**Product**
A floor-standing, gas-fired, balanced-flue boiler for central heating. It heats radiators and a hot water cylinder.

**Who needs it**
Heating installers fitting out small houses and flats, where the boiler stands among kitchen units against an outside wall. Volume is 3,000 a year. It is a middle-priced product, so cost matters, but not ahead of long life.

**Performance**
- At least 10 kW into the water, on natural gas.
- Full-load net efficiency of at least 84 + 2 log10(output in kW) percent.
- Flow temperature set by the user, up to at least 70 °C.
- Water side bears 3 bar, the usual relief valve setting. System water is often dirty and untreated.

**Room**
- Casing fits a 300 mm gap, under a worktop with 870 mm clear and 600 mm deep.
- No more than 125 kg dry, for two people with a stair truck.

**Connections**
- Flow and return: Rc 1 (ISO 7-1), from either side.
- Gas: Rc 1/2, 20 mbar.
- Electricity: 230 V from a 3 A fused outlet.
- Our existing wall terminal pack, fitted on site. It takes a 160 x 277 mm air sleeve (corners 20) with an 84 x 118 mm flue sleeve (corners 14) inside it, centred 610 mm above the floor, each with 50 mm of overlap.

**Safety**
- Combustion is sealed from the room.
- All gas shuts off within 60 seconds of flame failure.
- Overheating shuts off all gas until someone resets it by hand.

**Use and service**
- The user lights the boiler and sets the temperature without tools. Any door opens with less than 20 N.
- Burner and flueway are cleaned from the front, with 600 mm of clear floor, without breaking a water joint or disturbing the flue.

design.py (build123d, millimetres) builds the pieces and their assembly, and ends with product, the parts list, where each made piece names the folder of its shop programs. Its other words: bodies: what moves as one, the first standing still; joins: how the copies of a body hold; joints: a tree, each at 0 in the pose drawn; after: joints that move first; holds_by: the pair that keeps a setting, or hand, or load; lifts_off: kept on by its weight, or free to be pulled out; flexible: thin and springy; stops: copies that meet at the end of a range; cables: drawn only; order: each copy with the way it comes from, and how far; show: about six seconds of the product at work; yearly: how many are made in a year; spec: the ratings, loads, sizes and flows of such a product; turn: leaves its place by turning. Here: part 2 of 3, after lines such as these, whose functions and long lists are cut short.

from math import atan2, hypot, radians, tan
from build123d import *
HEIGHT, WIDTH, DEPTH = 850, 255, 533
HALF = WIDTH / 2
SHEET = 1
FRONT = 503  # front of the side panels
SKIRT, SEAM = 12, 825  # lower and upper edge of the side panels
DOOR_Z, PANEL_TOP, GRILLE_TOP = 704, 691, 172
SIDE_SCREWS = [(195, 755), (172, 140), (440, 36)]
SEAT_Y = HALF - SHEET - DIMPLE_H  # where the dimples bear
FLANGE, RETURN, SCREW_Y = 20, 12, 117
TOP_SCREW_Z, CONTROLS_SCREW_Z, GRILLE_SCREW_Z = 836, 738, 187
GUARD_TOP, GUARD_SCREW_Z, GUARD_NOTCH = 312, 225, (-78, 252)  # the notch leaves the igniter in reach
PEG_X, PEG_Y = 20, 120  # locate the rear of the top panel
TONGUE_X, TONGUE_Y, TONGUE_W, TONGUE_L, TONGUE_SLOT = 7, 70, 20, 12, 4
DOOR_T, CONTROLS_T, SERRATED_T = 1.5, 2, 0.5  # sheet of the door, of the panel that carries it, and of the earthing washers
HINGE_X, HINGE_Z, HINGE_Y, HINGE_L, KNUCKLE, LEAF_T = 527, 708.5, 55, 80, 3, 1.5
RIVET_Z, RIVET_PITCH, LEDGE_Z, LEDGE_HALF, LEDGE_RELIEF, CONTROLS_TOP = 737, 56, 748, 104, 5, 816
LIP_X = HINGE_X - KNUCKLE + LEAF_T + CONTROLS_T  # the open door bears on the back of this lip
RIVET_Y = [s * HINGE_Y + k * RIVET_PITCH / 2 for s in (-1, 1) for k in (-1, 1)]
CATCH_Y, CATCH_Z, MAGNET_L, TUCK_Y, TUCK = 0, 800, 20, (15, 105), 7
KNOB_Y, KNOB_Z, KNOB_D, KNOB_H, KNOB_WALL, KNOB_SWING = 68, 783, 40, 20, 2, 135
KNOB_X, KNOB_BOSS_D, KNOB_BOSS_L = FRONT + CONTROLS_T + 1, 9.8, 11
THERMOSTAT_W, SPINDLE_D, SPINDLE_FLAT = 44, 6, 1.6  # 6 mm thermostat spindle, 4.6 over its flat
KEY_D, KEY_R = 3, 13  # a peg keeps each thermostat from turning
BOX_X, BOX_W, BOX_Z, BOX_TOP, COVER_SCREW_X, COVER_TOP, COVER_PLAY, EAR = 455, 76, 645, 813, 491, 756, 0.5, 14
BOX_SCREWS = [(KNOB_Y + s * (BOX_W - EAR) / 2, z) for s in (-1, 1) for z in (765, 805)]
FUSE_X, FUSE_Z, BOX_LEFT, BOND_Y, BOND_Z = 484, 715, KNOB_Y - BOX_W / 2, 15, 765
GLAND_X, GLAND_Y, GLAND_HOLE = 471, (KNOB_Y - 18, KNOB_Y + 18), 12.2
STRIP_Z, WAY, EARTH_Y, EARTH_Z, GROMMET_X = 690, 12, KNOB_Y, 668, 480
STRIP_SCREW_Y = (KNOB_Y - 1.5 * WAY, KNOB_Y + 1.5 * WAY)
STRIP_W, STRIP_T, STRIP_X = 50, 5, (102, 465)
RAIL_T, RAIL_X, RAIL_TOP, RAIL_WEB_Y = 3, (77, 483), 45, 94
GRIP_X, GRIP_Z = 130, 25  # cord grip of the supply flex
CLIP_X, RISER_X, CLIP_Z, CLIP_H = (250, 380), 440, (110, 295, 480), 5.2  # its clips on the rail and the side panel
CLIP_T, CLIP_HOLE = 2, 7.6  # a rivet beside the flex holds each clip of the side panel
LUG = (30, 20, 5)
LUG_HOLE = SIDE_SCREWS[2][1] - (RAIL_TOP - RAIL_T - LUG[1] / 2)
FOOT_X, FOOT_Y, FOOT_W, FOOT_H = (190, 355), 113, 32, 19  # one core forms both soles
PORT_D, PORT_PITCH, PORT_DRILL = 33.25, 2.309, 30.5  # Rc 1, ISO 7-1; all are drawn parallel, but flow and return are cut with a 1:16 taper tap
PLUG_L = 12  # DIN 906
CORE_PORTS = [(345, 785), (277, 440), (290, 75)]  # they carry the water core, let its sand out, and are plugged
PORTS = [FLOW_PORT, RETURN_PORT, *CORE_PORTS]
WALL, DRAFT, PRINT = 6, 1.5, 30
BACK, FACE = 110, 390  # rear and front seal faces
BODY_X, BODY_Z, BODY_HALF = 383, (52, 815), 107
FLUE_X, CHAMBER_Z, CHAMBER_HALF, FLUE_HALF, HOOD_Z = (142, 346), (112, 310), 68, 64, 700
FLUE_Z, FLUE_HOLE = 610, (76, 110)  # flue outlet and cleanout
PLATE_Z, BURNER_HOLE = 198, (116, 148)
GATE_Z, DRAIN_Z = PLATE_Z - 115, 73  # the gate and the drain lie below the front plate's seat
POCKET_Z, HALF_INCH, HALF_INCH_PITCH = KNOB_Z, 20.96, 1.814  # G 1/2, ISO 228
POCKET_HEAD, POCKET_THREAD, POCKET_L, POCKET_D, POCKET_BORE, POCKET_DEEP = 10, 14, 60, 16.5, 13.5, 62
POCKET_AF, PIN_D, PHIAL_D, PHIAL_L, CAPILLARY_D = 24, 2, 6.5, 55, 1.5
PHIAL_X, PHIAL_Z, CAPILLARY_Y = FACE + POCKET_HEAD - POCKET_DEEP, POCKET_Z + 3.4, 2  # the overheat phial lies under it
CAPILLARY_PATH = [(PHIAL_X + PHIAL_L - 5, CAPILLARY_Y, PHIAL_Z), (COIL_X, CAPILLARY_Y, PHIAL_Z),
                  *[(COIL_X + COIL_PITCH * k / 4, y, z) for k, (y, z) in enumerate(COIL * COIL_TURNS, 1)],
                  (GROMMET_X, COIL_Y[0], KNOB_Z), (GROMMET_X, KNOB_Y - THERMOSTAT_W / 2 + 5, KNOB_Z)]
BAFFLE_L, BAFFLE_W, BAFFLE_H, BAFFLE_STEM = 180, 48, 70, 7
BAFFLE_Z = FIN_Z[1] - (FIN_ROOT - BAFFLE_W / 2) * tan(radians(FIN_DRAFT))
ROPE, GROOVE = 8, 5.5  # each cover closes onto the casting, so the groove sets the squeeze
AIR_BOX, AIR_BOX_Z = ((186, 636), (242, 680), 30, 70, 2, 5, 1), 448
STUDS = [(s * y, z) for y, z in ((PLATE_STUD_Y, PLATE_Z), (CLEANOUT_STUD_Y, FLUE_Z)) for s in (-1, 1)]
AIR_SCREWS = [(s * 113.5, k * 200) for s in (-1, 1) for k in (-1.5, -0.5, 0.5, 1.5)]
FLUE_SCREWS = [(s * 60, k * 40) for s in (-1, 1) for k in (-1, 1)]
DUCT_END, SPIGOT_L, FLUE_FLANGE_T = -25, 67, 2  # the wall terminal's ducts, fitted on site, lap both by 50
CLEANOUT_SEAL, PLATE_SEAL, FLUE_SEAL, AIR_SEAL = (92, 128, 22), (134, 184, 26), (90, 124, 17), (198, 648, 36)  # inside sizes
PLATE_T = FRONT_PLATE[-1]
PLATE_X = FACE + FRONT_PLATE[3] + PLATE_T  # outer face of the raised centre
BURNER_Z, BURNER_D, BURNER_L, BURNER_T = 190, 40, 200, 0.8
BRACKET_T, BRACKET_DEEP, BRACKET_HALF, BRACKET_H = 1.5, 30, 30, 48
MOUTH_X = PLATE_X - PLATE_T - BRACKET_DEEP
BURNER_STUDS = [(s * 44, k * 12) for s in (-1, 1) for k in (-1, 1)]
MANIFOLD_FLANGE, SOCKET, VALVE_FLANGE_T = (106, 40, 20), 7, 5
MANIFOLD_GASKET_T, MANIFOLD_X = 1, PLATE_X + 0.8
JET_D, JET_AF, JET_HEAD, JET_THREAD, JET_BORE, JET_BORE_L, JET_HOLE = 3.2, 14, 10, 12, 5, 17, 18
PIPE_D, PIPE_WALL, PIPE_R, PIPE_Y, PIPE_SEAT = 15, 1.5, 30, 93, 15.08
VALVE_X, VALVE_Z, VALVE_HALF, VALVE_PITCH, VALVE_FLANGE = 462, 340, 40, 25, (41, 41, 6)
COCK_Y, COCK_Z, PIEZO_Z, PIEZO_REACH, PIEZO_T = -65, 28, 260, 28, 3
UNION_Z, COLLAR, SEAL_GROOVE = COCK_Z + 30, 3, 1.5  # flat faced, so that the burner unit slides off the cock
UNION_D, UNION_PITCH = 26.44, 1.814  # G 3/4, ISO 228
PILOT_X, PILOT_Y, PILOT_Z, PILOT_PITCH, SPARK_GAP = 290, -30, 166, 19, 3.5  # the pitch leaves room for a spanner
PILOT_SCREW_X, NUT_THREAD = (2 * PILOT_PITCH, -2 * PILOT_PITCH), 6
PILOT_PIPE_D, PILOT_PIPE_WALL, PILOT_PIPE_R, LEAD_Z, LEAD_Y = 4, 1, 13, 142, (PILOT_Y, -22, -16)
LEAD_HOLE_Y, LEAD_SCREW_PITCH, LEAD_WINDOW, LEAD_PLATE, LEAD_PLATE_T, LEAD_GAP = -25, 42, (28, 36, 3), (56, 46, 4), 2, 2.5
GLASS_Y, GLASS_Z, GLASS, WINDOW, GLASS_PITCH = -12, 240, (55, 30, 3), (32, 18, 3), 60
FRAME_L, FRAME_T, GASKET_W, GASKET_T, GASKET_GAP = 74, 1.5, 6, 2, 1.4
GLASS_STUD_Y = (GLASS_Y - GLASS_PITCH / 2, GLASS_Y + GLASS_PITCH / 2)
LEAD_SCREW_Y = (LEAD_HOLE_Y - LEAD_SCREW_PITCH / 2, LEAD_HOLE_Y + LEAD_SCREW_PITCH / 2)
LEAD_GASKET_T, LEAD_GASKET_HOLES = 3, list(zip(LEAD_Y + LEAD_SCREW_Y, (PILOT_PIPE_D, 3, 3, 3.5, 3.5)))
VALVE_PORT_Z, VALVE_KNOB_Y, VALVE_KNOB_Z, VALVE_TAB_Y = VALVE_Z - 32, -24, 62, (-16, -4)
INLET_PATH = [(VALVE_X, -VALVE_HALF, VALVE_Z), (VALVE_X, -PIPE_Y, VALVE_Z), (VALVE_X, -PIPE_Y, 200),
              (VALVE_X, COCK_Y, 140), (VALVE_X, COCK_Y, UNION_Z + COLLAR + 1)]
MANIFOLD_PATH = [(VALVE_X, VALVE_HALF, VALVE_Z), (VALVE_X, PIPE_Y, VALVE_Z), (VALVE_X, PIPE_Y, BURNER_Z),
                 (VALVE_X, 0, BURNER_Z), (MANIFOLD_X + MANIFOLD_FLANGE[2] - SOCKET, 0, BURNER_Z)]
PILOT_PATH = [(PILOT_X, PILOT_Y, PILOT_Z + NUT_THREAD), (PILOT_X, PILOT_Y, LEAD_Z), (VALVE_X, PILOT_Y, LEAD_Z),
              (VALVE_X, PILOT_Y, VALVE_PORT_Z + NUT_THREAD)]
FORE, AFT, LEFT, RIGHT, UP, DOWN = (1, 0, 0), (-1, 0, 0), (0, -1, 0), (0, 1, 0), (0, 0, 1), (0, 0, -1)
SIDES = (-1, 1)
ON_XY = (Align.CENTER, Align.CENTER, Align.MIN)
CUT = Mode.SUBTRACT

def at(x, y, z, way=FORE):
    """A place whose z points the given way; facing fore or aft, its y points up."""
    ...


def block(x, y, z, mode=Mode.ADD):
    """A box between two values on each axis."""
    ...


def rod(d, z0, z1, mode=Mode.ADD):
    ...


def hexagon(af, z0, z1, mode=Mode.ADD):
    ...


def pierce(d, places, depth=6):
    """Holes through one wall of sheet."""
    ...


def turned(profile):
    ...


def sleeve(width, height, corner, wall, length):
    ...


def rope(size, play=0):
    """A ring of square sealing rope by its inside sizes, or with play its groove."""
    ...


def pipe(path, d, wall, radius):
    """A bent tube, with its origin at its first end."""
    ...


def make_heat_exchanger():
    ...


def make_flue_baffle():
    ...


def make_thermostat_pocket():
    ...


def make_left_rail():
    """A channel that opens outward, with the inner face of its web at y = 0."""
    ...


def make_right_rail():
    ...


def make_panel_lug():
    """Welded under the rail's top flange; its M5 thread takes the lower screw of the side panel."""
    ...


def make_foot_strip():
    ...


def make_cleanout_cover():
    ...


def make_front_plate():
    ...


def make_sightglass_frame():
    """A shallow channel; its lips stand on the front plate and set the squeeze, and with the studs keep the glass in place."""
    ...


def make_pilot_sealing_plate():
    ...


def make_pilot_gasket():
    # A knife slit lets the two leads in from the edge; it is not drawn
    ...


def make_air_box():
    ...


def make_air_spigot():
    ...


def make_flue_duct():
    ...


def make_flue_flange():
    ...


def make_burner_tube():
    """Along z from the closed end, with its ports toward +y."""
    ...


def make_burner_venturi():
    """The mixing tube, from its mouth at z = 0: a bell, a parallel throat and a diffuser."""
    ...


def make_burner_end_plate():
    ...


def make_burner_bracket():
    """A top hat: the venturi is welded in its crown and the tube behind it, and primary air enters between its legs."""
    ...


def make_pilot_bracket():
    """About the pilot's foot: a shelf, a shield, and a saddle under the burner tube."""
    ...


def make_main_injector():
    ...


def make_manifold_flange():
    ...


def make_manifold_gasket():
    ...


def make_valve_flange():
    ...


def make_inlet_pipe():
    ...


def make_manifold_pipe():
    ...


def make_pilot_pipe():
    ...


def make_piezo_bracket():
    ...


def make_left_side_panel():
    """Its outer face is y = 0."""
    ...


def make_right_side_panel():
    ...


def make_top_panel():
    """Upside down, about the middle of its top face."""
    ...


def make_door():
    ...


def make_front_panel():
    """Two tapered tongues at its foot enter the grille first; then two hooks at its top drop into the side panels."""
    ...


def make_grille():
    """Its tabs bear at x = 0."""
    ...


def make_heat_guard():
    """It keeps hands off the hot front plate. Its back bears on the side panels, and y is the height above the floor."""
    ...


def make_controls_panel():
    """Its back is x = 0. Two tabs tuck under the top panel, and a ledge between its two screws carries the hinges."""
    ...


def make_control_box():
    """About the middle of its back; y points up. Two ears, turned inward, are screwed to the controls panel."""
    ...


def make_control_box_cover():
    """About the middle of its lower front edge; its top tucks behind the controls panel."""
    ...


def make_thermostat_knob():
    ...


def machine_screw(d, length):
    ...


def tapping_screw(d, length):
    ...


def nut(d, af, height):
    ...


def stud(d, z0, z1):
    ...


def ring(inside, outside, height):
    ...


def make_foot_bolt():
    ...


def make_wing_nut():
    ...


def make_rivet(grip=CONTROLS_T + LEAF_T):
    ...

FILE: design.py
def make_plug():
    with BuildPart() as part:
        rod(PORT_D, -PLUG_L, 0)
        hexagon(17, -PLUG_L / 2, 0, CUT)
    return part.part


def make_split_pin():
    with BuildPart() as part:
        rod(PIN_D - 0.2, -POCKET_AF - 4, 0.5)
        with Locations(at(0, 0, 2.4, RIGHT)):
            Torus(1.8, 0.6)
    return part.part


def o_ring(bore, cord):
    with BuildPart() as part:
        Torus((bore + cord) / 2, cord / 2)
    return part.part

def make_sightglass_gasket():
    """Window tape, laid round the edge of the glass."""
    return sleeve(*GLASS[:2], GASKET_W + 1, GASKET_W, GASKET_T)


def make_sightglass():
    with BuildPart() as part:
        Box(*GLASS, align=ON_XY)
    return part.part


def make_gas_valve():
    """Gas runs along y, past the safety valve under the knob, the regulator and the solenoid."""
    # Its seats and springs are not drawn, so the way through stands open
    ends = [at(0, s * VALVE_HALF, 0, (0, s, 0)) for s in SIDES]
    with BuildPart() as part:
        Box(44, 2 * VALVE_HALF, 44)
        block((-20, 20), (-38, 38), (22, 40))
        block((-18, 18), (14, 36), (40, 72))
        fillet(part.edges().filter_by(Axis.Z).group_by(Axis.Z)[-1], 3)
        with Locations((0, VALVE_KNOB_Y)):
            rod(26, 40, VALVE_KNOB_Z)
            rod(8.2, 48, VALVE_KNOB_Z, CUT)
        with Locations((0, 2)):
            rod(20, 40, 54)
        with Locations((15, -6), (15, 9)):  # pressure test points
            rod(5, 40, 50)
        with Locations((0, PILOT_Y), (0, LEAD_Y[2] + 6)):  # pilot outlet and thermocouple socket
            rod(16, VALVE_PORT_Z - VALVE_Z, -22)
        with Locations((0, PILOT_Y, VALVE_PORT_Z - VALVE_Z)):
            rod(10, 0, NUT_THREAD, CUT)
            rod(3, NUT_THREAD, 32, CUT)
        for y in VALVE_TAB_Y:  # blades of the thermocouple interrupter
            block((22, 30), (y - 3.15, y + 3.15), (-0.4, 0.4))
        pierce(PIPE_D - 2 * PIPE_WALL, [at(0, 0, 0, RIGHT)], 2 * VALVE_HALF)
        with Locations(*ends):
            add(turned([(8, 0), (11.3, 0), (11.3, -1.9), (8, -1.9)]), mode=CUT)
            with GridLocations(VALVE_PITCH, VALVE_PITCH, 2, 2):
                rod(4, -10, 0, CUT)
    return part.part


def make_valve_knob():
    with BuildPart() as part:
        rod(24, 5, 22)
        with PolarLocations(14, 10):
            rod(6, 8, 22, CUT)
        rod(8, -9, 5)
    return part.part


def make_gas_cock():
    """Rc 1/2 inlet to the rear, spindle to the front, and a flat-faced G 3/4 union on top, whose groove keeps the O-ring."""
    with BuildPart() as part:
        rod(28, -25, 18)
        hexagon(27, -42, -25)
        with Locations(at(0, 0, 0, RIGHT)):
            rod(UNION_D, 0, UNION_Z - COCK_Z)
            rod(12, 0, UNION_Z - COCK_Z, CUT)
        add(at(0, UNION_Z - COCK_Z - SEAL_GROOVE, 0, RIGHT) * ring(15, 20.4, SEAL_GROOVE), mode=CUT)
        rod(HALF_INCH, -42, -28, CUT)
        rod(13, -28, 7, CUT)
        rod(12.1, 9, 18, CUT)
    return part.part


def make_drain_cock():
    """R 1/2, drawn shut, with its hose nozzle pointing down."""
    with BuildPart() as part:
        rod(HALF_INCH, -12, 0)
        hexagon(24, 0, 8)
        rod(18, 8, 34)
        with Locations(at(0, 0, 20, LEFT)):
            rod(12, 0, 26)
            rod(8, 8, 26, CUT)
        rod(12.1, 25, 34, CUT)
    return part.part


def make_cock_spindle():
    with BuildPart() as part:
        rod(12, 9, 22)
        block((-4, 4), (-4, 4), (22, 32))
    return part.part


def make_union_nut():
    with BuildPart() as part:
        hexagon(30, -13, 3)
        rod(UNION_D, -13, 0, CUT)
        Hole(18.3 / 2)
    return part.part


def make_union_tail():
    """The chamfer of its collar rides over the O-ring."""
    with BuildPart() as part:
        rod(24, 0, COLLAR)
        chamfer(part.edges().sort_by(Axis.Z)[0], 1)
        rod(18, COLLAR, 14)
        rod(PIPE_SEAT, COLLAR + 1, 14, CUT)
        Hole(6)
    return part.part


def make_tube_nut():
    with BuildPart() as part:
        rod(10, -2, NUT_THREAD)
        hexagon(11, -6, -2)
        Hole(PILOT_PIPE_D / 2)
    return part.part


def make_pilot_burner():
    """Its hood throws one flame forward over the electrode, and one back at the thermocouple."""
    with BuildPart() as part:
        block((PILOT_SCREW_X[1] - 5, PILOT_SCREW_X[0] + 5), (-7, 7), (0, 6))
        rod(13, 6, 14)
        rod(9, 14, 42)
        block((-8, PILOT_PITCH + 2), (-4.5, 4.5), (46, 47))
        block((-3, 3), (-4.5, -2.5), (41, 46))
        rod(10, 0, NUT_THREAD, CUT)
        rod(3, NUT_THREAD, 42, CUT)
        pierce(8, [(s * PILOT_PITCH, 0) for s in SIDES], 12)
        pierce(4, [(x, 0) for x in PILOT_SCREW_X], 12)
    return part.part


def probe(tip_d, tip_z):
    with BuildPart() as part:
        hexagon(10, -7, -2)
        rod(10, -2, 0)
        rod(8, 0, 6)
        rod(6, -8, 28)
        rod(tip_d, 28, tip_z)
    return part.part


def make_piezo():
    with BuildPart() as part:
        rod(20, 0, 3)
        rod(16, 3, 16)
        rod(14, -12, 0)
        rod(8, -32, -12)
        rod(12.2, 4, 16, CUT)
    return part.part


def make_piezo_boot():
    """It covers the igniter's terminal and the end of its lead."""
    with BuildPart() as part:
        rod(12, -44, -12)
        rod(8, -32, -12, CUT)
        rod(3.5, -44, -32, CUT)
    return part.part


def make_thermostat():
    with BuildPart() as part:
        block((-THERMOSTAT_W / 2, THERMOSTAT_W / 2), (-17, 17), (-30, 0))
        rod(10, 0, 7)
        with Locations((0, KEY_R)):
            rod(KEY_D, 0, CONTROLS_T)
        with GridLocations(20, 0, 2, 1):  # 6.3 mm blade terminals
            block((-3.15, 3.15), (-25, -17), (-20.4, -19.6))
        rod(SPINDLE_D + 0.1, -8, 7, CUT)
        pierce(CAPILLARY_D + 0.05, [at(-THERMOSTAT_W / 2, 0, GROMMET_X - FRONT)], 10)
    return part.part

def make_phial():
    with BuildPart() as part:
        rod(PHIAL_D, 0, PHIAL_L)
        pierce(CAPILLARY_D + 0.05, [(CAPILLARY_Y, 0, PHIAL_L)], 10)
    return part.part


def make_thermostat_spindle():
    with BuildPart() as part:
        rod(SPINDLE_D, -8, 20.5)
        block((-4, 4), (SPINDLE_FLAT, 4), (8, 21), CUT)
    return part.part


def make_terminal_strip():
    with BuildPart() as part:
        block((-2.5 * WAY, 2.5 * WAY), (-10, 10), (0, 7))
        with GridLocations(WAY, 11, 5, 2):
            rod(6, 7, 15)
            rod(4, 11, 15, CUT)
        pierce(3.3, [(y - KNOB_Y, 0) for y in STRIP_SCREW_Y], 14)
    return part.part


def make_gland():
    with BuildPart() as part:
        rod(12, -8, 5.5)
        hexagon(15, 0, 3.5)
        rod(16.7, 5.5, 22)
        Hole(3.05)
    return part.part


def make_fuse_holder():
    with BuildPart() as part:
        rod(15, 0, 2)
        rod(12, -10, 10)
        rod(10, -28, -10)
        block((-2.4, 2.4), (-2.5, -2), (-34, -28))  # 4.8 mm blade terminals
        block((-2.4, 2.4), (4.3, 4.8), (-34, -24))
        block((-6, 6), (-0.6, 0.6), (8, 10), CUT)
    return part.part


def make_cable_clip():
    with BuildPart() as part:
        Box(20, 24, CLIP_T, align=ON_XY)
        with Locations(at(0, 0, CLIP_H)):
            rod(9, -5, 5)
            rod(6, -5, 5, CUT)
        block((-5, 5), (-2, 2), (CLIP_H, 2 * CLIP_H), CUT)
        pierce(3.1, [(0, CLIP_HOLE)])
    return part.part


def make_grommet():
    return turned([(3.5, -2), (6.5, -2), (6.5, 0), (5, 0), (5, SHEET), (6.5, SHEET), (6.5, 3), (3.5, 3)])


def make_door_catch():
    """It is also the door's stop, set on its screw and locked with a nut."""
    with BuildPart() as part:
        rod(13, 0, MAGNET_L)
        rod(4, 0, 7, CUT)
    return part.part


def make_fixed_leaf():
    """The pin lies along y."""
    with BuildPart() as part:
        block((LIP_X - HINGE_X, LIP_X - HINGE_X + LEAF_T), (-HINGE_L / 2, HINGE_L / 2), (0, RIVET_Z - HINGE_Z + 6))
        with Locations(at(0, 0, 0, RIGHT)):
            rod(2 * KNUCKLE - 0.4, -HINGE_L / 2, HINGE_L / 2)
            rod(2 * KNUCKLE + 0.4, -HINGE_L / 4 - 0.2, HINGE_L / 4 + 0.2, CUT)
            rod(3, -HINGE_L / 2, HINGE_L / 2)
        pierce(3.1, [at(0, s * RIVET_PITCH / 2, RIVET_Z - HINGE_Z) for s in SIDES])
    return part.part


def make_door_leaf():
    with BuildPart() as part:
        block((-20, 0), (-HINGE_L / 2, HINGE_L / 2), (-KNUCKLE, LEAF_T - KNUCKLE))
        with Locations(at(0, 0, 0, RIGHT)):
            rod(2 * KNUCKLE + 0.4, -HINGE_L / 2, HINGE_L / 2, CUT)
            rod(2 * KNUCKLE - 0.2, -HINGE_L / 4, HINGE_L / 4)
        block((-4, 0), (-HINGE_L / 4, HINGE_L / 4), (-KNUCKLE, LEAF_T - KNUCKLE))
        pierce(3.1, [at(0, 0, 0, RIGHT)], HINGE_L)
    return part.part


if __name__ == "__main__":
    strip, plug, bolt, wing_nut, rivet = make_foot_strip(), make_plug(), make_foot_bolt(), make_wing_nut(), make_rivet()
    flange, valve_ring, tube_nut, gasket, gland = make_valve_flange(), o_ring(16, 2.5), make_tube_nut(), make_sightglass_gasket(), make_gland()
    fixed_leaf, door_leaf, lug = make_fixed_leaf(), make_door_leaf(), make_panel_lug()
    m4x8, m4x12, m4x14, m5x8, m5x12 = (machine_screw(*size) for size in ((4, 8), (4, 12), (4, 14), (5, 8), (5, 12)))
    m4_washer, m5_washer, m6_washer, clip = ring(4.3, 9, 0.8), ring(5.3, 10, 1), ring(6.4, 12, 1.6), make_cable_clip()

    st29, st35, st42 = tapping_screw(2.9, 13), tapping_screw(3.5, 9.5), tapping_screw(4.2, 9.5)
    m4_nut, m5_nut, m12_nut = nut(4, 7, 3.2), nut(5, 8, 4.7), nut(12, 17, 5)
    cover_stud, burner_stud, glass_stud = stud(6, -25, 0), stud(5, 0, 35), stud(4, 0, 15)
    thermostat, phial, capillary = make_thermostat(), make_phial(), pipe(CAPILLARY_PATH, CAPILLARY_D, 0.5, 12)
    serrated, m10_nut, spindle = ring(4.3, 8, SERRATED_T), nut(10, 16, 5), make_cock_spindle()
    stats = [Location(), Location((0, 0, 2 * KNOB_Z), (180, 0, 0))]  # the overheat thermostat is turned half round about the pocket
    rope_in, magnet_x = ROPE - 0.8, DEPTH - DOOR_T - MAGNET_L
    earths = [at(BOX_X + SHEET, EARTH_Y, EARTH_Z), at(FRONT, BOND_Y, BOND_Z, AFT)]
    top_screws, controls_screws, grille_screws, guard_screws = ([at(FRONT + t, s * SCREW_Y, z) for s in SIDES] for t, z in (
        (0, TOP_SCREW_Z), (CONTROLS_T, CONTROLS_SCREW_Z), (SHEET, GRILLE_SCREW_Z), (SHEET, GUARD_SCREW_Z)))
    on_washer = Pos(0, 0, SERRATED_T)
    clip_rivet = make_rivet(SHEET + CLIP_T)
    glass_x = PLATE_X + GASKET_GAP
    frame_x = glass_x + GLASS[2] + GASKET_GAP
    valve_screws = [(VALVE_X + i * VALVE_PITCH / 2, s, VALVE_Z + k * VALVE_PITCH / 2) for s in SIDES for i in SIDES for k in SIDES]
    glands = [*[(at(GLAND_X, y, BOX_Z, DOWN), SHEET) for y in GLAND_Y], (at(GRIP_X, RAIL_WEB_Y + RAIL_T, GRIP_Z, RIGHT), RAIL_T)]
    clips = [*[at(x, RAIL_WEB_Y, GRIP_Z, LEFT) for x in CLIP_X], *[at(RISER_X, HALF - SHEET, z, LEFT) * Rot(0, 0, 90) for z in CLIP_Z]]
    piezo = Pos(VALVE_X + PIEZO_REACH, -PIPE_Y, PIEZO_Z + PIEZO_T)
    assembly = Compound(children=[
        *[Pos(x, 0, 0) * strip for x in STRIP_X],  # Foot strip
        Pos(0, -RAIL_WEB_Y, 0) * make_left_rail(),  # Left rail-1
        Pos(0, RAIL_WEB_Y, 0) * make_right_rail(),  # Right rail-1
        *[Pos(SIDE_SCREWS[2][0], y, SIDE_SCREWS[2][1] - LUG_HOLE) * Rot(90, 0, 0) * lug for y in (LUG[2] - SEAT_Y, SEAT_Y)],  # Panel lug
        Location() * make_heat_exchanger(),  # Heat exchanger-1
        *[at(x, s * FOOT_Y, RAIL_TOP - RAIL_T, DOWN) * bolt for s in SIDES for x in FOOT_X],  # Foot bolt
        *[at(x, s * SEAT_Y, z, (0, s, 0)) * plug for s, ports in ((-1, CORE_PORTS), (1, PORTS)) for x, z in ports],  # Plug
        at(FACE, 0, POCKET_Z) * make_thermostat_pocket(),  # Thermostat pocket-1
        at(FACE, 0, DRAIN_Z) * make_drain_cock(),  # Drain cock-1
        at(FACE + 16, 0, DRAIN_Z) * spindle,  # Drain spindle-1
        *[place * at(PHIAL_X, 0, PHIAL_Z) * phial for place in stats],  # Phial
        *[place * Pos(CAPILLARY_PATH[0]) * capillary for place in stats],  # Capillary
        Pos(FACE + POCKET_HEAD / 2, 0, POCKET_Z + POCKET_AF / 2) * make_split_pin(),  # Split pin-1
        Pos(sum(FLUE_X) / 2, 0, BAFFLE_Z) * make_flue_baffle(),  # Flue baffle-1
        *[at(FACE + 13, y, z) * cover_stud for y, z in STUDS],  # Cover stud
        *[at(FACE + PLATE_T, y, z) * m6_washer for y, z in STUDS],  # Cover washer
        *[at(FACE + PLATE_T + 1.6, y, z) * wing_nut for y, z in STUDS],  # Wing nut
        at(FACE - rope_in, 0, FLUE_Z) * rope(CLEANOUT_SEAL),  # Cleanout seal-1
        at(FACE, 0, FLUE_Z) * make_cleanout_cover(),  # Cleanout cover-1
        at(BACK + rope_in, 0, FLUE_Z, AFT) * rope(FLUE_SEAL),  # Flue seal-1
        at(BACK, 0, FLUE_Z, AFT) * make_flue_flange(),  # Flue flange-1
        at(DUCT_END, 0, FLUE_Z) * make_flue_duct(),  # Flue duct-1
        *[at(BACK - FLUE_FLANGE_T, y, FLUE_Z + z, AFT) * m5x12 for y, z in FLUE_SCREWS],  # Flue screw
        at(BACK + rope_in, 0, AIR_BOX_Z, AFT) * rope(AIR_SEAL),  # Air box seal-1
        at(BACK, 0, AIR_BOX_Z, AFT) * make_air_box(),  # Air box-1
        at(DUCT_END, 0, FLUE_Z) * make_air_spigot(),  # Air spigot-1
        *[at(BACK - SHEET, y, AIR_BOX_Z + z, AFT) * m5x12 for y, z in AIR_SCREWS],  # Air box screw
        at(FACE - rope_in, 0, PLATE_Z) * rope(PLATE_SEAL),  # Front plate seal-1
        at(FACE, 0, PLATE_Z) * make_front_plate(),  # Front plate-1
        *[at(PLATE_X - PLATE_T, y, GLASS_Z) * glass_stud for y in GLASS_STUD_Y],  # Sightglass stud
        *[at(x - (GASKET_T + GASKET_GAP) / 2, GLASS_Y, GLASS_Z) * gasket for x in (glass_x, frame_x)],  # Sightglass gasket
        at(glass_x, GLASS_Y, GLASS_Z) * make_sightglass(),  # Sightglass-1
        at(frame_x, GLASS_Y, GLASS_Z) * make_sightglass_frame(),  # Sightglass frame-1
        *[at(frame_x + FRAME_T, y, GLASS_Z) * m4_nut for y in GLASS_STUD_Y],  # Sightglass nut
        at(MOUTH_X - BURNER_L, 0, BURNER_Z) * make_burner_tube(),  # Burner tube-1
        at(MOUTH_X + BRACKET_T, 0, BURNER_Z, AFT) * make_burner_venturi(),  # Burner venturi-1
        at(MOUTH_X - BURNER_L - BRACKET_T, 0, BURNER_Z) * make_burner_end_plate(),  # Burner end plate-1
        at(MOUTH_X, 0, BURNER_Z) * make_burner_bracket(),  # Burner bracket-1
        *[at(PLATE_X - PLATE_T - BRACKET_T, y, BURNER_Z + z) * burner_stud for y, z in BURNER_STUDS],  # Burner stud
        *[at(MANIFOLD_X + MANIFOLD_FLANGE[2], y, BURNER_Z + z) * m5_washer for y, z in BURNER_STUDS],  # Burner washer
        *[at(MANIFOLD_X + MANIFOLD_FLANGE[2] + 1, y, BURNER_Z + z) * m5_nut for y, z in BURNER_STUDS],  # Burner nut
        Pos(PILOT_X, PILOT_Y, PILOT_Z) * make_pilot_bracket(),  # Pilot bracket-1
        Pos(PILOT_X, PILOT_Y, PILOT_Z) * make_pilot_burner(),  # Pilot burner-1
        *[at(PILOT_X + x, PILOT_Y, PILOT_Z - BRACKET_T, DOWN) * m4_washer for x in PILOT_SCREW_X],  # Pilot washer
        *[at(PILOT_X + x, PILOT_Y, PILOT_Z - BRACKET_T - 0.8, DOWN) * m4x8 for x in PILOT_SCREW_X],  # Pilot screw
        Pos(PILOT_X + PILOT_PITCH, PILOT_Y, PILOT_Z) * probe(2, 46 - SPARK_GAP),  # Electrode-1
        Pos(PILOT_X - PILOT_PITCH, PILOT_Y, PILOT_Z) * probe(3.5, 48),  # Thermocouple-1
        Pos(PILOT_PATH[0]) * make_pilot_pipe(),  # Pilot pipe-1
        *[Pos(x, PILOT_Y, z) * tube_nut for x, z in ((PILOT_X, PILOT_Z), (VALVE_X, VALVE_PORT_Z))],  # Pilot pipe nut
        at(PLATE_X - (LEAD_GASKET_T - LEAD_GAP) / 2, LEAD_HOLE_Y, LEAD_Z) * make_pilot_gasket(),  # Pilot gasket-1
        at(PLATE_X + LEAD_GAP, LEAD_HOLE_Y, LEAD_Z) * make_pilot_sealing_plate(),  # Pilot sealing plate-1
        *[at(PLATE_X + LEAD_GAP + LEAD_PLATE_T, y, LEAD_Z) * st35 for y in LEAD_SCREW_Y],  # Sealing plate screw
        at((PLATE_X + MANIFOLD_X - MANIFOLD_GASKET_T) / 2, 0, BURNER_Z) * make_manifold_gasket(),  # Manifold gasket-1
        at(MANIFOLD_X, 0, BURNER_Z) * make_manifold_flange(),  # Manifold flange-1
        at(MANIFOLD_X, 0, BURNER_Z, AFT) * make_main_injector(),  # Main injector-1
        Pos(MANIFOLD_PATH[0]) * make_manifold_pipe(),  # Manifold pipe-1
        Pos(INLET_PATH[0]) * make_inlet_pipe(),  # Inlet pipe-1
        *[at(VALVE_X, s * VALVE_HALF, VALVE_Z, (0, s, 0)) * flange for s in SIDES],  # Valve flange
        *[at(VALVE_X, s * (VALVE_HALF - 0.95), VALVE_Z, (0, s, 0)) * valve_ring for s in SIDES],  # O-ring
        *[at(x, s * (VALVE_HALF + VALVE_FLANGE_T), z, (0, s, 0)) * m4x12 for x, s, z in valve_screws],  # Valve screw
        Pos(VALVE_X, 0, VALVE_Z) * make_gas_valve(),  # Gas valve-1
        Pos(VALVE_X, VALVE_KNOB_Y, VALVE_Z + VALVE_KNOB_Z) * make_valve_knob(),  # Valve knob-1
        at(VALVE_X, COCK_Y, COCK_Z) * make_gas_cock(),  # Gas cock-1
        at(VALVE_X, COCK_Y, COCK_Z) * spindle,  # Cock spindle-1
        Pos(VALVE_X, COCK_Y, UNION_Z - SEAL_GROOVE / 2) * o_ring(15, 2),  # Union O-ring-1
        Pos(VALVE_X, COCK_Y, UNION_Z) * make_union_tail(),  # Union tail-1
        Pos(VALVE_X, COCK_Y, UNION_Z + COLLAR) * make_union_nut(),  # Union nut-1
        Pos(VALVE_X, -PIPE_Y, PIEZO_Z) * make_piezo_bracket(),  # Piezo bracket-1
        piezo * make_piezo(),  # Piezo-1
        piezo * stud(12, 9, 26),  # Piezo button-1
        piezo * Pos(0, 0, -PIEZO_T - 4) * nut(14, 19, 4),  # Piezo nut-1
        piezo * make_piezo_boot(),  # Piezo boot-1
        Pos(0, -HALF, 0) * make_left_side_panel(),  # Left side panel-1
        Pos(0, HALF, 0) * make_right_side_panel(),  # Right side panel-1
        *[at(x, s * (SEAT_Y + SHEET), z, (0, s, 0)) * m5x8 for s in SIDES for x, z in SIDE_SCREWS],  # Side screw
        *[at(PEG_X, s * PEG_Y, SEAM - SHEET, DOWN) * st42 for s in SIDES],  # Top peg screw
        at((FRONT - SHEET) / 2, 0, HEIGHT, DOWN) * make_top_panel(),  # Top panel-1

        *[place * on_washer * st42 for place in top_screws],  # Top screw
        Pos(FRONT, 0, 0) * make_controls_panel(),  # Controls panel-1
        *[place * on_washer * st42 for place in controls_screws],  # Controls screw
        at(DEPTH, 0, (HEIGHT + DOOR_Z) / 2, AFT) * make_door(),  # Door-1
        *[Pos(HINGE_X, s * HINGE_Y, HINGE_Z) * fixed_leaf for s in SIDES],  # Fixed leaf
        *[Pos(HINGE_X, s * HINGE_Y, HINGE_Z) * door_leaf for s in SIDES],  # Door leaf
        *[at(LIP_X + LEAF_T, y, RIVET_Z) * rivet for y in RIVET_Y],  # Hinge rivet
        at(magnet_x, CATCH_Y, CATCH_Z) * make_door_catch(),  # Door magnet-1
        at(FRONT, CATCH_Y, CATCH_Z, AFT) * m4x14,  # Magnet screw-1
        *[at(x, CATCH_Y, CATCH_Z) * m4_nut for x in (FRONT + CONTROLS_T, magnet_x - 3.2)],  # Magnet nut
        at(FRONT, KNOB_Y, KNOB_Z) * thermostat,  # Thermostat-1
        at(FRONT, KNOB_Y, KNOB_Z) * make_thermostat_spindle(),  # Thermostat spindle-1
        stats[1] * at(FRONT, KNOB_Y, KNOB_Z) * thermostat,  # Overheat thermostat-1
        at(FRONT, -KNOB_Y, KNOB_Z) * stud(SPINDLE_D, -5, 13),  # Reset button-1
        *[place * at(FRONT + CONTROLS_T, KNOB_Y, KNOB_Z) * m10_nut for place in stats],  # Thermostat nut
        at(KNOB_X, KNOB_Y, KNOB_Z) * make_thermostat_knob(),  # Thermostat knob-1
        at(KNOB_X + KNOB_H - KNOB_WALL - KNOB_BOSS_L + 0.5, KNOB_Y, KNOB_Z) * ring(9.5, 10.5, 4),  # Knob ring-1
        at(BOX_X, KNOB_Y, (BOX_Z + BOX_TOP) / 2) * make_control_box(),  # Control box-1
        *[at(FRONT + CONTROLS_T, y, z) * st35 for y, z in BOX_SCREWS],  # Box screw
        Pos(FRONT - COVER_PLAY, KNOB_Y, BOX_Z - SHEET) * make_control_box_cover(),  # Control box cover-1
        at(COVER_SCREW_X, KNOB_Y, BOX_Z - SHEET, DOWN) * st35,  # Box cover screw-1
        at(BOX_X + SHEET, KNOB_Y, STRIP_Z) * make_terminal_strip(),  # Terminal strip-1
        *[at(BOX_X + SHEET + 7, y, STRIP_Z) * st29 for y in STRIP_SCREW_Y],  # Strip screw
        *[place * Pos(0, 0, -t) * glass_stud for place, t in zip(earths, (SHEET, CONTROLS_T))],  # Earth stud
        *[place * on_washer * Pos(0, 0, z) * m4_nut for place in earths for z in (0, 3.2)],  # Earth nut
        at(FUSE_X, BOX_LEFT, FUSE_Z, LEFT) * make_fuse_holder(),  # Fuse holder-1
        at(FUSE_X, BOX_LEFT + SHEET, FUSE_Z, RIGHT) * nut(12, 16, 4),  # Fuse holder nut-1
        *[place * clip for place in clips],  # Cable clip
        *[place * at(0, CLIP_HOLE, -SHEET, DOWN) * clip_rivet for place in clips[2:]],  # Clip rivet
        *[place * gland for place, _ in glands],  # Cable gland
        *[place * at(0, 0, -wall, DOWN) * m12_nut for place, wall in glands],  # Gland nut
        at(GROMMET_X, BOX_LEFT, KNOB_Z, RIGHT) * make_grommet(),  # Grommet-1
        Pos(FRONT, 0, 0) * make_grille(),  # Grille-1
        *[place * on_washer * st42 for place in grille_screws],  # Grille screw
        at(FRONT, 0, 0) * make_heat_guard(),  # Heat guard-1
        *[place * on_washer * st42 for place in guard_screws],  # Guard screw
        *[place * serrated for place in earths + top_screws + controls_screws + grille_screws + guard_screws],  # Serrated washer
        at(DEPTH, 0, (PANEL_TOP + GRILLE_TOP + 1) / 2, AFT) * make_front_panel(),  # Front panel-1
    ])

# ---------------------------------------------------------------- the product

def made(material, finish, *names, **more):
    return {name: {"folder": name.lower().replace(" ", "_"), "material": material, "finish": finish, **more} for name in names}


def bought(what, finish, material, *threads):
    return {"bought": what, "finish": finish, "material": material, "threads": threads}


def thread(male, d, pitch, start, end):
    return {"male": male, "d": d, "pitch": pitch, "from": start, "to": end}


def axial(male, d, pitch, z0, z1, x=0, y=0):
    return thread(male, d, pitch, (x, y, z0), (x, y, z1))


def copies(name, *numbers):
    return [f"{name}-{n}" for n in numbers or (1,)]


def put(name, way=None, travel=40, numbers=(), **more):
    names = [name] if name[0] == "@" else copies(name, *numbers)
    return {"put": names, **({"from": way, "travel": travel} if way else {}), **more}


def cable(d, finish, *points):
    return {"d": d, "finish": finish, "through": [["frame", *point] for point in points]}


def terminal(way, row):
    """Ways 0 to 4 are valve live, earth, neutral, supply live and earth; row -1 is the lower one."""
    return (BOX_X + 4.5, KNOB_Y + (way - 2) * WAY, STRIP_Z + 10 * row), UP


def core_end(gland, k):
    return (GLAND_X, GLAND_Y[gland] + 1.8 * k, BOX_Z + 10), UP


VALVE = "multifunctional gas valve 230 V 5 W, with flame failure magnet, thermocouple interrupter and regulator"
COCK, DRAIN = "gas service cock Rc 1/2 with G 3/4 union end", "drain cock R 1/2 with hose nozzle"
THERMOSTAT, PIEZO = "capillary thermostat 230 V 10 A, 54 to 82 C, with friction spindle", "push-button piezo igniter"
OVERHEAT = "fail-safe overheat cut-out 95 C, manual reset, for a 30 mV thermocouple circuit"
HINGE, FIBRE = "steel friction hinge 80 x 1.5, 0.2 N m", "glass fibre felt"
BROWN, BLUE, GREEN = "brown plastic", "blue plastic", "green yellow plastic"
EARTH = (BOX_X + SHEET + SERRATED_T + 3.2, EARTH_Y, EARTH_Z)

product = {
    "name": "Floor-standing balanced-flue gas boiler",
    "yearly": 3000,
    "pieces": {
        **made("steel DC01", "white paint", "Left side panel", "Right side panel", "Top panel", "Door", "Front panel", "Grille", "Controls panel",
               "Heat guard"),
        **made("mild steel S235", "light grey paint", "Left rail", "Right rail", "Foot strip"),
        **made("mild steel S235", "light grey paint", "Panel lug", threads=[axial(False, 5, 0.8, 0, LUG[2], y=LUG_HOLE)]),
        **made("cast iron", "#c9cbcd paint", "Heat exchanger",
               threads=[*[thread(False, HALF_INCH, HALF_INCH_PITCH, (FACE, 0, z), (BODY_X - WALL, 0, z)) for z in (POCKET_Z, DRAIN_Z)],
                        *[thread(False, 6, 1, (FACE, y, z), (FACE - 14, y, z)) for y, z in STUDS]]),
        **made("cast iron", "cast iron", "Flue baffle"),
        **made("galvanised steel DX51D", "zinc steel", "Control box", "Control box cover", "Air box", "Air spigot"),
        **made("stainless steel 430", "stainless steel", "Front plate", "Cleanout cover", "Sightglass frame", "Pilot sealing plate"),
        **made("mild steel S235", "zinc steel", "Inlet pipe", "Manifold pipe", "Valve flange", "Piezo bracket"),
        **made("stainless steel 304", "stainless steel", "Flue duct", "Flue flange", "Burner tube", "Burner venturi", "Burner end plate",
               "Burner bracket", "Pilot bracket"),
        **made("brass C360", "brass", "Thermostat pocket", threads=[axial(True, HALF_INCH, HALF_INCH_PITCH, 0, -POCKET_THREAD)]),
        **made("brass C360", "brass", "Main injector", threads=[axial(True, 10, 1, 0, -JET_THREAD)]),
        **made("mild steel S235", "zinc steel", "Manifold flange", threads=[axial(False, 10, 1, 0, JET_THREAD)]),
        **made("aluminium 3003-H14", "aluminium", "Pilot pipe"),
        **made("silicone", "white silicone", "Pilot gasket", "Manifold gasket"),  # solid, heat-stabilised sheet
        **made("PA6 V0", "dark grey plastic", "Thermostat knob"),
        **{name: {"bought": size} for size, names in {
            "ISO4017 M8x16": ["Foot bolt"], "ROD M6x25": ["Cover stud"], "DIN315 M6": ["Wing nut"], "RIVET 3x3.5": ["Hinge rivet"], "RIVET 3x3": ["Clip rivet"],
            "ISO7045 M5x12": ["Air box screw"], "ISO7045 M4x12": ["Valve screw"], "ISO7045 M4x14": ["Magnet screw"],
            "ISO7089 M5": ["Burner washer"], "STUD M4x15": ["Earth stud"],
            "ISO4032 M4": ["Earth nut", "Magnet nut"], "ISO4032 M5": ["Burner nut"],
            "ISO4035 M10x0.75": ["Thermostat nut"], "GLAND M12": ["Cable gland"],
            "TAPPING 4.2x9.5": ["Top screw", "Top peg screw", "Controls screw", "Grille screw", "Guard screw"], "TAPPING 2.9x13": ["Strip screw"],
            "TAPPING 3.5x9.5": ["Box screw", "Box cover screw"]}.items() for name in names},
        # A2 stainless, where the flue's condensate or the floor's mop reaches
        **{name: {"bought": size, "material": "stainless steel 304", "finish": "stainless steel"} for name, size in {
            "Flue screw": "ISO7045 M5x12", "Side screw": "ISO7045 M5x8", "Cover washer": "ISO7089 M6",
            "Pilot screw": "ISO7045 M4x8", "Pilot washer": "ISO7089 M4", "Sightglass nut": "ISO4032 M4"}.items()},
        "Sealing plate screw": {"bought": "TAPPING 3.5x9.5", "material": "stainless steel 420"},  # hardened, to tap stainless sheet
        "Burner stud": {"bought": "STUD M5x35", "material": "stainless steel 420"},  # hardened, to clinch in stainless sheet
        "Sightglass stud": {"bought": "STUD M4x15", "material": "stainless steel 420"},
        "O-ring": {"bought": "ORING 16x2.5", "material": "rubber NBR"},
        "Union O-ring": {"bought": "ORING 15x2", "material": "rubber NBR"},
        "Serrated washer": bought("serrated lock washer DIN 6798 A 4.3", "zinc steel", "steel"),  # it bites through the enamel, for the earth
        **{name: bought("soft knitted glass fibre sealing rope 8 x 8", "white felt", FIBRE)
           for name in ("Cleanout seal", "Flue seal", "Air box seal", "Front plate seal")},
        "Sightglass gasket": bought("glass fibre window tape 6 x 2", "white felt", FIBRE),
        "Plug": bought("socket pipe plug R 1, DIN 906", "zinc steel", "steel", axial(True, PORT_D, PORT_PITCH, 0, -PLUG_L)),
        "Split pin": bought("split pin ISO 1234 2 x 28", "zinc steel", "steel"),
        "Sightglass": bought("heat-resisting glass 55 x 30 x 3", "clear", "glass"),
        "Gas valve": bought(VALVE, "aluminium", "aluminium", axial(False, 10, 1, VALVE_PORT_Z - VALVE_Z, VALVE_PORT_Z - VALVE_Z + NUT_THREAD, y=PILOT_Y),
                            *[thread(False, 4, 0.7, (i * VALVE_PITCH / 2, s * VALVE_HALF, k * VALVE_PITCH / 2),
                                     (i * VALVE_PITCH / 2, s * (VALVE_HALF - 10), k * VALVE_PITCH / 2))
                              for s in SIDES for i in SIDES for k in SIDES]),
        "Valve knob": bought(VALVE, "grey plastic", "PA6"),
        "Gas cock": bought(COCK, "brass", "brass", axial(False, HALF_INCH, HALF_INCH_PITCH, -42, -28),
                           thread(True, UNION_D, UNION_PITCH, (0, 30, 0), (0, 18, 0))),
        "Cock spindle": bought(COCK, "brass", "brass"),
        "Drain cock": bought(DRAIN, "brass", "brass", axial(True, HALF_INCH, HALF_INCH_PITCH, 0, -12)),
        "Drain spindle": bought(DRAIN, "brass", "brass"),
        "Union nut": bought("union nut G 3/4", "zinc steel", "steel", axial(False, UNION_D, UNION_PITCH, -13, 0)),
        "Union tail": bought("flat-faced brazing tail, G 3/4 for 15 mm pipe", "zinc steel", "steel"),
        "Pilot pipe nut": bought("tube nut M10 x 1 with 4 mm olive", "brass", "brass", axial(True, 10, 1, NUT_THREAD, -2)),
        "Pilot burner": bought("two-way hooded pilot burner with injector", "stainless steel", "stainless steel", axial(False, 10, 1, 0, NUT_THREAD),
                               *[axial(False, 8, 1, 0, 6, s * PILOT_PITCH) for s in SIDES], *[axial(False, 4, 0.7, 0, 6, x) for x in PILOT_SCREW_X]),
        "Electrode": bought("ignition electrode M8 x 1", "white ceramic", "ceramic", axial(True, 8, 1, 0, 6)),
        "Thermocouple": bought("thermocouple M8 x 1, 600 long", "copper", "stainless steel", axial(True, 8, 1, 0, 6)),
        "Piezo": bought(PIEZO, "black plastic", "PA6", axial(True, 14, 1, 0, -12)),
        "Piezo button": bought(PIEZO, "red plastic", "PA6"),
        "Piezo nut": bought("panel nut M14 x 1", "zinc steel", "steel", axial(False, 14, 1, 0, 4)),
        "Piezo boot": bought("insulating boot for an 8 mm igniter terminal and 3 mm lead", "white silicone", "silicone"),
        "Thermostat": bought(THERMOSTAT, "zinc steel", "steel", axial(True, 10, 0.75, 0, 7)),
        "Thermostat spindle": bought(THERMOSTAT, "brass", "brass"),
        "Overheat thermostat": bought(OVERHEAT, "zinc steel", "steel", axial(True, 10, 0.75, 0, 7)),
        "Reset button": bought(OVERHEAT, "red plastic", "PA6"),
        "Phial": bought("each thermostat's copper phial, 6.5 x 55", "copper", "copper"),
        "Capillary": {**bought("each thermostat's copper capillary, 1.5 x 650", "copper", "copper"), "flexible": True},
        "Terminal strip": bought("terminal strip, 5 ways, 230 V 10 A", "white plastic", "PA6 V0"),
        "Fuse holder": bought("panel fuse holder 250 V with fuse 5 x 20, 3.15 A", "black plastic", "PBT-GF30 V0", axial(True, 12, 1, 0, -10)),
        "Fuse holder nut": bought("panel nut M12 x 1", "black plastic", "PA6 V0", axial(False, 12, 1, 0, 4)),
        "Gland nut": bought("gland lock nut M12 x 1.5", "grey plastic", "PA6", axial(False, 12, 1.5, 0, 5)),
        "Cable clip": bought("self-adhesive cable clip for 6 mm flex, with rivet hole", "white plastic", "PA6"),
        "Knob ring": bought("compression ring clip for a 9.5 knob boss", "blackened steel", "spring steel"),
        "Grommet": bought("grommet 7 x 10 x 1", "black rubber", "rubber"),
        "Door magnet": bought("deep pot magnet 13 x 20 with M4 thread, 10 N", "zinc steel", "steel", axial(False, 4, 0.7, 0, 7)),
        "Fixed leaf": bought(HINGE, "zinc steel", "mild steel"),
        "Door leaf": bought(HINGE, "zinc steel", "mild steel"),
    },
    "bodies": {
        "frame": ["Heat exchanger-1"], "door": ["Door-1", *copies("Door leaf", 1, 2)], "panel": ["Front panel-1"],
        "knob": ["Thermostat knob-1", "Knob ring-1", "Thermostat spindle-1"], "valve knob": ["Valve knob-1"],
        "button": ["Piezo button-1"], "cock": ["Cock spindle-1"], "drain": ["Drain spindle-1"], "reset": ["Reset button-1"],
    },
    "joins": [
        *[[f"{side} rail-1", strip, "weld"] for side in ("Left", "Right") for strip in copies("Foot strip", 1, 2)],  # MIG fillets
        ["Left rail-1", "Panel lug-1", "weld"], ["Right rail-1", "Panel lug-2", "weld"],
        *[["Burner tube-1", f"{name}-1", "weld"] for name in ("Burner end plate", "Burner bracket", "Pilot bracket")],  # TIG
        ["Burner venturi-1", "Burner bracket-1", "weld"],
        ["Flue duct-1", "Flue flange-1", "weld"], ["Air spigot-1", "Air box-1", "weld"], ["Piezo bracket-1", "Inlet pipe-1", "weld"],  # TIG
        *[[leaf, "Door-1", "weld"] for leaf in copies("Door leaf", 1, 2)],  # spot welds
        *[["Inlet pipe-1", name, "solder"] for name in ("Valve flange-1", "Union tail-1")],
        *[["Manifold pipe-1", name, "solder"] for name in ("Valve flange-2", "Manifold flange-1")],
        *[[name, "Burner bracket-1", "press"] for name in copies("Burner stud", 1, 2, 3, 4)],  # clinched
        *[[name, "Front plate-1", "press"] for name in copies("Sightglass stud", 1, 2)],
        ["Earth stud-1", "Control box-1", "press"], ["Earth stud-2", "Controls panel-1", "press"],
        ["Thermostat knob-1", "Thermostat spindle-1", "press"], ["Knob ring-1", "Thermostat knob-1", "clamp"],
        ["Piezo boot-1", "Piezo-1", "press"],
        # Each tube nut turns on the pipe and squeezes an olive onto it; nut and olive are drawn as one
        *[[name, "Pilot pipe-1", "crimp"] for name in copies("Pilot pipe nut", 1, 2)],
        # Thermostat, capillary and phial come brazed and filled as one unit
        *[["Capillary-1", name, "solder"] for name in ("Phial-1", "Thermostat-1")],
        *[["Capillary-2", name, "solder"] for name in ("Phial-2", "Overheat thermostat-1")],
        # Jointing compound seals the water threads and locks the studs; that on the injector is a gas grade, good to 230 C.
        *[[name, "Heat exchanger-1", "glue"]
          for name in (*copies("Plug", *range(1, 9)), *copies("Cover stud", 1, 2, 3, 4), "Thermostat pocket-1", "Drain cock-1")],
        ["Main injector-1", "Manifold flange-1", "glue"],
        *[[name, "Right rail-1", "glue"] for name in copies("Cable clip", 1, 2)],
        *[[name, "Right side panel-1", "glue"] for name in copies("Cable clip", 3, 4, 5)],
        ["Flue baffle-1", "Heat exchanger-1", "rests"],
        ["Split pin-1", "Thermostat pocket-1", "rests"],  # its legs are spread below the head, and drawn straight
    ],
    "joints": [
        {"name": "door", "type": "hinge", "on": "frame", "moves": "door", "at": (HINGE_X, 0, HINGE_Z), "axis": RIGHT, "range": [0, 90],
         "holds_by": ["Door magnet-1", "Door-1"]},
        {"name": "thermostat", "type": "hinge", "on": "frame", "moves": "knob", "at": (FRONT, KNOB_Y, KNOB_Z), "axis": AFT,
         "range": [-KNOB_SWING, KNOB_SWING], "after": {"door": 90}, "holds_by": ["Thermostat-1", "Thermostat spindle-1"]},
        # Lifted, the tall panel frees its hooks after 6 mm; its tongues guide it for 10, and it is then taken away forward.
        {"name": "panel", "type": "slide", "on": "frame", "moves": "panel", "at": (DEPTH, 0, PANEL_TOP), "axis": UP, "range": [0, TONGUE_L - 2],
         "lifts_off": True},
        # Pressed, the valve knob feeds the pilot; turned clockwise, it shuts off all gas. A spring in the valve returns it.
        {"name": "pilot", "type": "turn-slide", "on": "frame", "moves": "valve knob", "at": (VALVE_X, VALVE_KNOB_Y, VALVE_Z), "axis": DOWN,
         "range": {"slide": [0, 5], "turn": [0, 45]}, "holds_by": ["Gas valve-1", "Valve knob-1"]},
        {"name": "spark", "type": "slide", "on": "frame", "moves": "button", "at": (VALVE_X + PIEZO_REACH, -PIPE_Y, PIEZO_Z), "axis": DOWN,
         "range": [0, 5], "holds_by": ["Piezo-1", "Piezo button-1"]},
        {"name": "cock", "type": "hinge", "on": "frame", "moves": "cock", "at": (VALVE_X, COCK_Y, COCK_Z), "axis": FORE, "range": [0, 90],
         "holds_by": ["Gas cock-1", "Cock spindle-1"]},
        {"name": "drain", "type": "hinge", "on": "frame", "moves": "drain", "at": (FACE, 0, DRAIN_Z), "axis": FORE, "range": [0, 90],
         "holds_by": ["Drain cock-1", "Drain spindle-1"]},
        {"name": "reset", "type": "slide", "on": "frame", "moves": "reset", "at": (FRONT, -KNOB_Y, KNOB_Z), "axis": AFT, "range": [0, 3],
         "after": {"door": 90}, "holds_by": ["Overheat thermostat-1", "Reset button-1"]},
    ],
    "stops": [{"joint": "door", "at": 0, "between": ["Door-1", "Door magnet-1"]},
              {"joint": "door", "at": 90, "between": ["Door leaf-1", "Controls panel-1"]},
              {"joint": "panel", "at": 0, "between": ["Front panel-1", "Left side panel-1"]}],

    "cables": [
        cable(6, "white plastic", ((GRIP_X, HALF + 10, GRIP_Z), LEFT), ((GRIP_X, RAIL_WEB_Y - 12, GRIP_Z), LEFT),  # supply flex
              ((GRIP_X + 35, 55, GRIP_Z), FORE), *[((x, RAIL_WEB_Y - CLIP_H, GRIP_Z), FORE) for x in CLIP_X], ((RISER_X - 15, 87, RAIL_TOP + 5), UP),
              *[((RISER_X, HALF - SHEET - CLIP_H, z), UP) for z in CLIP_Z], ((GLAND_X, GLAND_Y[1], BOX_Z - 25), UP), core_end(1, 0)),
        # Live runs from the strip through the fuse and the thermostat to the valve's solenoid, and neutral straight back.
        cable(2, BLUE, core_end(1, -1), terminal(2, -1)),
        cable(2, BROWN, core_end(1, 0), terminal(3, -1)),
        # The earth wires end in ring tags between the two nuts of each stud; the tags are not drawn
        cable(2, GREEN, core_end(1, 1), ((EARTH[0], EARTH_Y, EARTH_Z - 4), UP)),
        cable(2, GREEN, ((EARTH[0], EARTH_Y + 4, EARTH_Z), RIGHT), terminal(4, -1)),
        cable(2, GREEN, terminal(4, 1), ((BOX_X + 16, KNOB_Y + WAY / 2, STRIP_Z + 26), LEFT), (terminal(1, 1)[0], DOWN)),
        cable(2, GREEN, ((EARTH[0], EARTH_Y - 4, EARTH_Z), FORE), ((FRONT - 8, BOX_LEFT + 8, STRIP_Z), UP), ((FRONT - 8, BOX_LEFT + 8, COVER_TOP - 15), UP),
              ((GROMMET_X, BOX_LEFT, KNOB_Z - 2), LEFT), ((FRONT - SERRATED_T - 3.2, BOND_Y, BOND_Z + 4), DOWN)),
        cable(2, BROWN, terminal(3, 1), ((FUSE_X, BOX_LEFT + 34, FUSE_Z - 2.25), LEFT)),
        cable(2, BROWN, ((FUSE_X, BOX_LEFT + 32, FUSE_Z + 4.8), UP), ((FRONT - 20, KNOB_Y + 10, KNOB_Z - 25), UP)),
        cable(2, BROWN, terminal(0, 1), ((FRONT - 20, KNOB_Y - 10, KNOB_Z - 25), UP)),
        *[cable(2, colour, core_end(0, way - 1), terminal(way, -1)) for way, colour in enumerate((BROWN, GREEN, BLUE))],
        cable(6, "white plastic", ((VALVE_X, 25, VALVE_Z + 72), UP), ((GLAND_X, GLAND_Y[0], CLIP_Z[-1]), UP),  # valve lead
              ((GLAND_X, GLAND_Y[0], BOX_Z - 25), UP), core_end(0, 0)),
        # The overheat thermostat lies in the thermocouple's circuit: when it trips, the magnet lets go and all gas is shut off.
        *[cable(2, "white silicone", ((FRONT - 20, s * 10 - KNOB_Y, KNOB_Z + 25), UP), ((BOX_X, 2 * s - KNOB_Y, KNOB_Z), DOWN),
                ((FRONT - 12, 2 * s - KNOB_Y, CLIP_Z[-1]), DOWN), ((VALVE_X + 30, y, VALVE_Z), AFT)) for s, y in zip(SIDES, VALVE_TAB_Y)],
        cable(3, "copper", ((PILOT_X - PILOT_PITCH, PILOT_Y, PILOT_Z - 8), DOWN), ((PILOT_X, LEAD_Y[1], LEAD_Z - 5), FORE),  # thermocouple lead
              ((PLATE_X, LEAD_Y[1], LEAD_Z), FORE), ((VALVE_X - 15, LEAD_Y[1], BURNER_Z), UP), ((VALVE_X, LEAD_Y[2] + 6, VALVE_PORT_Z), UP)),
        cable(3, "white silicone", ((PILOT_X + PILOT_PITCH, PILOT_Y, PILOT_Z - 8), DOWN), ((PILOT_X + 40, LEAD_Y[2], LEAD_Z), FORE),  # ignition lead
              ((PLATE_X, LEAD_Y[2], LEAD_Z), FORE), ((VALVE_X + 10, LEAD_Y[2], LEAD_Z), FORE),               *[((VALVE_X + PIEZO_REACH, -PIPE_Y, PIEZO_Z - drop), UP) for drop in (44, 30)]),  # straight through the boot
    ],
    "order": [
        put("Foot strip", numbers=(1, 2)),
        put("Left rail", UP), put("Right rail", UP), put("Panel lug", LEFT), put("Panel lug", RIGHT, numbers=(2,)),
        put("Cable gland", RIGHT, numbers=(3,)), put("Gland nut", LEFT, numbers=(3,)), put("Cable clip", LEFT, numbers=(1, 2)),
        {"group": "exchanger", "steps": [
            put("Heat exchanger"), put("Plug", LEFT, numbers=(1, 2, 3)), put("Plug", RIGHT, numbers=range(4, 9)),
            put("Thermostat pocket", FORE, 80), {"put": ["Drain cock-1", "Drain spindle-1"], "from": FORE, "travel": 30},
            put("Cover stud", FORE, numbers=(1, 2, 3, 4))]},
        put("@exchanger", UP, 100),
        put("Foot bolt", numbers=(1, 2), path=[(0, 0, -18), (0, -40, 0)]), put("Foot bolt", numbers=(3, 4), path=[(0, 0, -18), (0, 40, 0)]),
        {"group": "flue", "steps": [put("Flue flange"), put("Flue duct", AFT)]},
        put("Flue seal", AFT), put("@flue", AFT), put("Flue screw", AFT, 150, (1, 2, 3, 4)),
        {"group": "air duct", "steps": [put("Air box"), put("Air spigot", AFT)]},
        put("Air box seal", AFT, 150), put("@air duct", AFT, 150), put("Air box screw", AFT, 100, range(1, 9)),
        put("Flue baffle", path=[(0, 0, BAFFLE_H + 20), (280, 0, 0)]),
        put("Cleanout seal", FORE), put("Cleanout cover", FORE), put("Cover washer", FORE, numbers=(3, 4)), put("Wing nut", FORE, numbers=(3, 4)),
        {"group": "tube", "steps": [put("Burner tube"), put("Burner end plate", AFT)]},
        {"group": "burner", "steps": [
            put("Burner bracket"), put("Burner stud", AFT, numbers=(1, 2, 3, 4)), put("Burner venturi", AFT), put("@tube", AFT, 140),
            put("Pilot bracket", DOWN, 80), put("Pilot burner", UP, 60), put("Pilot washer", DOWN, numbers=(1, 2)),
            put("Pilot screw", DOWN, numbers=(1, 2)), put("Electrode", DOWN, 60), put("Thermocouple", DOWN, 60)]},
        {"group": "manifold", "steps": [
            put("Manifold pipe"), put("Manifold flange", AFT), put("Valve flange", LEFT, numbers=(2,)), put("Main injector", AFT)]},
        {"group": "union", "steps": [put("Union tail"), put("Union nut", UP)]},
        {"group": "cock", "steps": [{"put": ["Gas cock-1", "Cock spindle-1"]}, put("Union O-ring", UP)]},
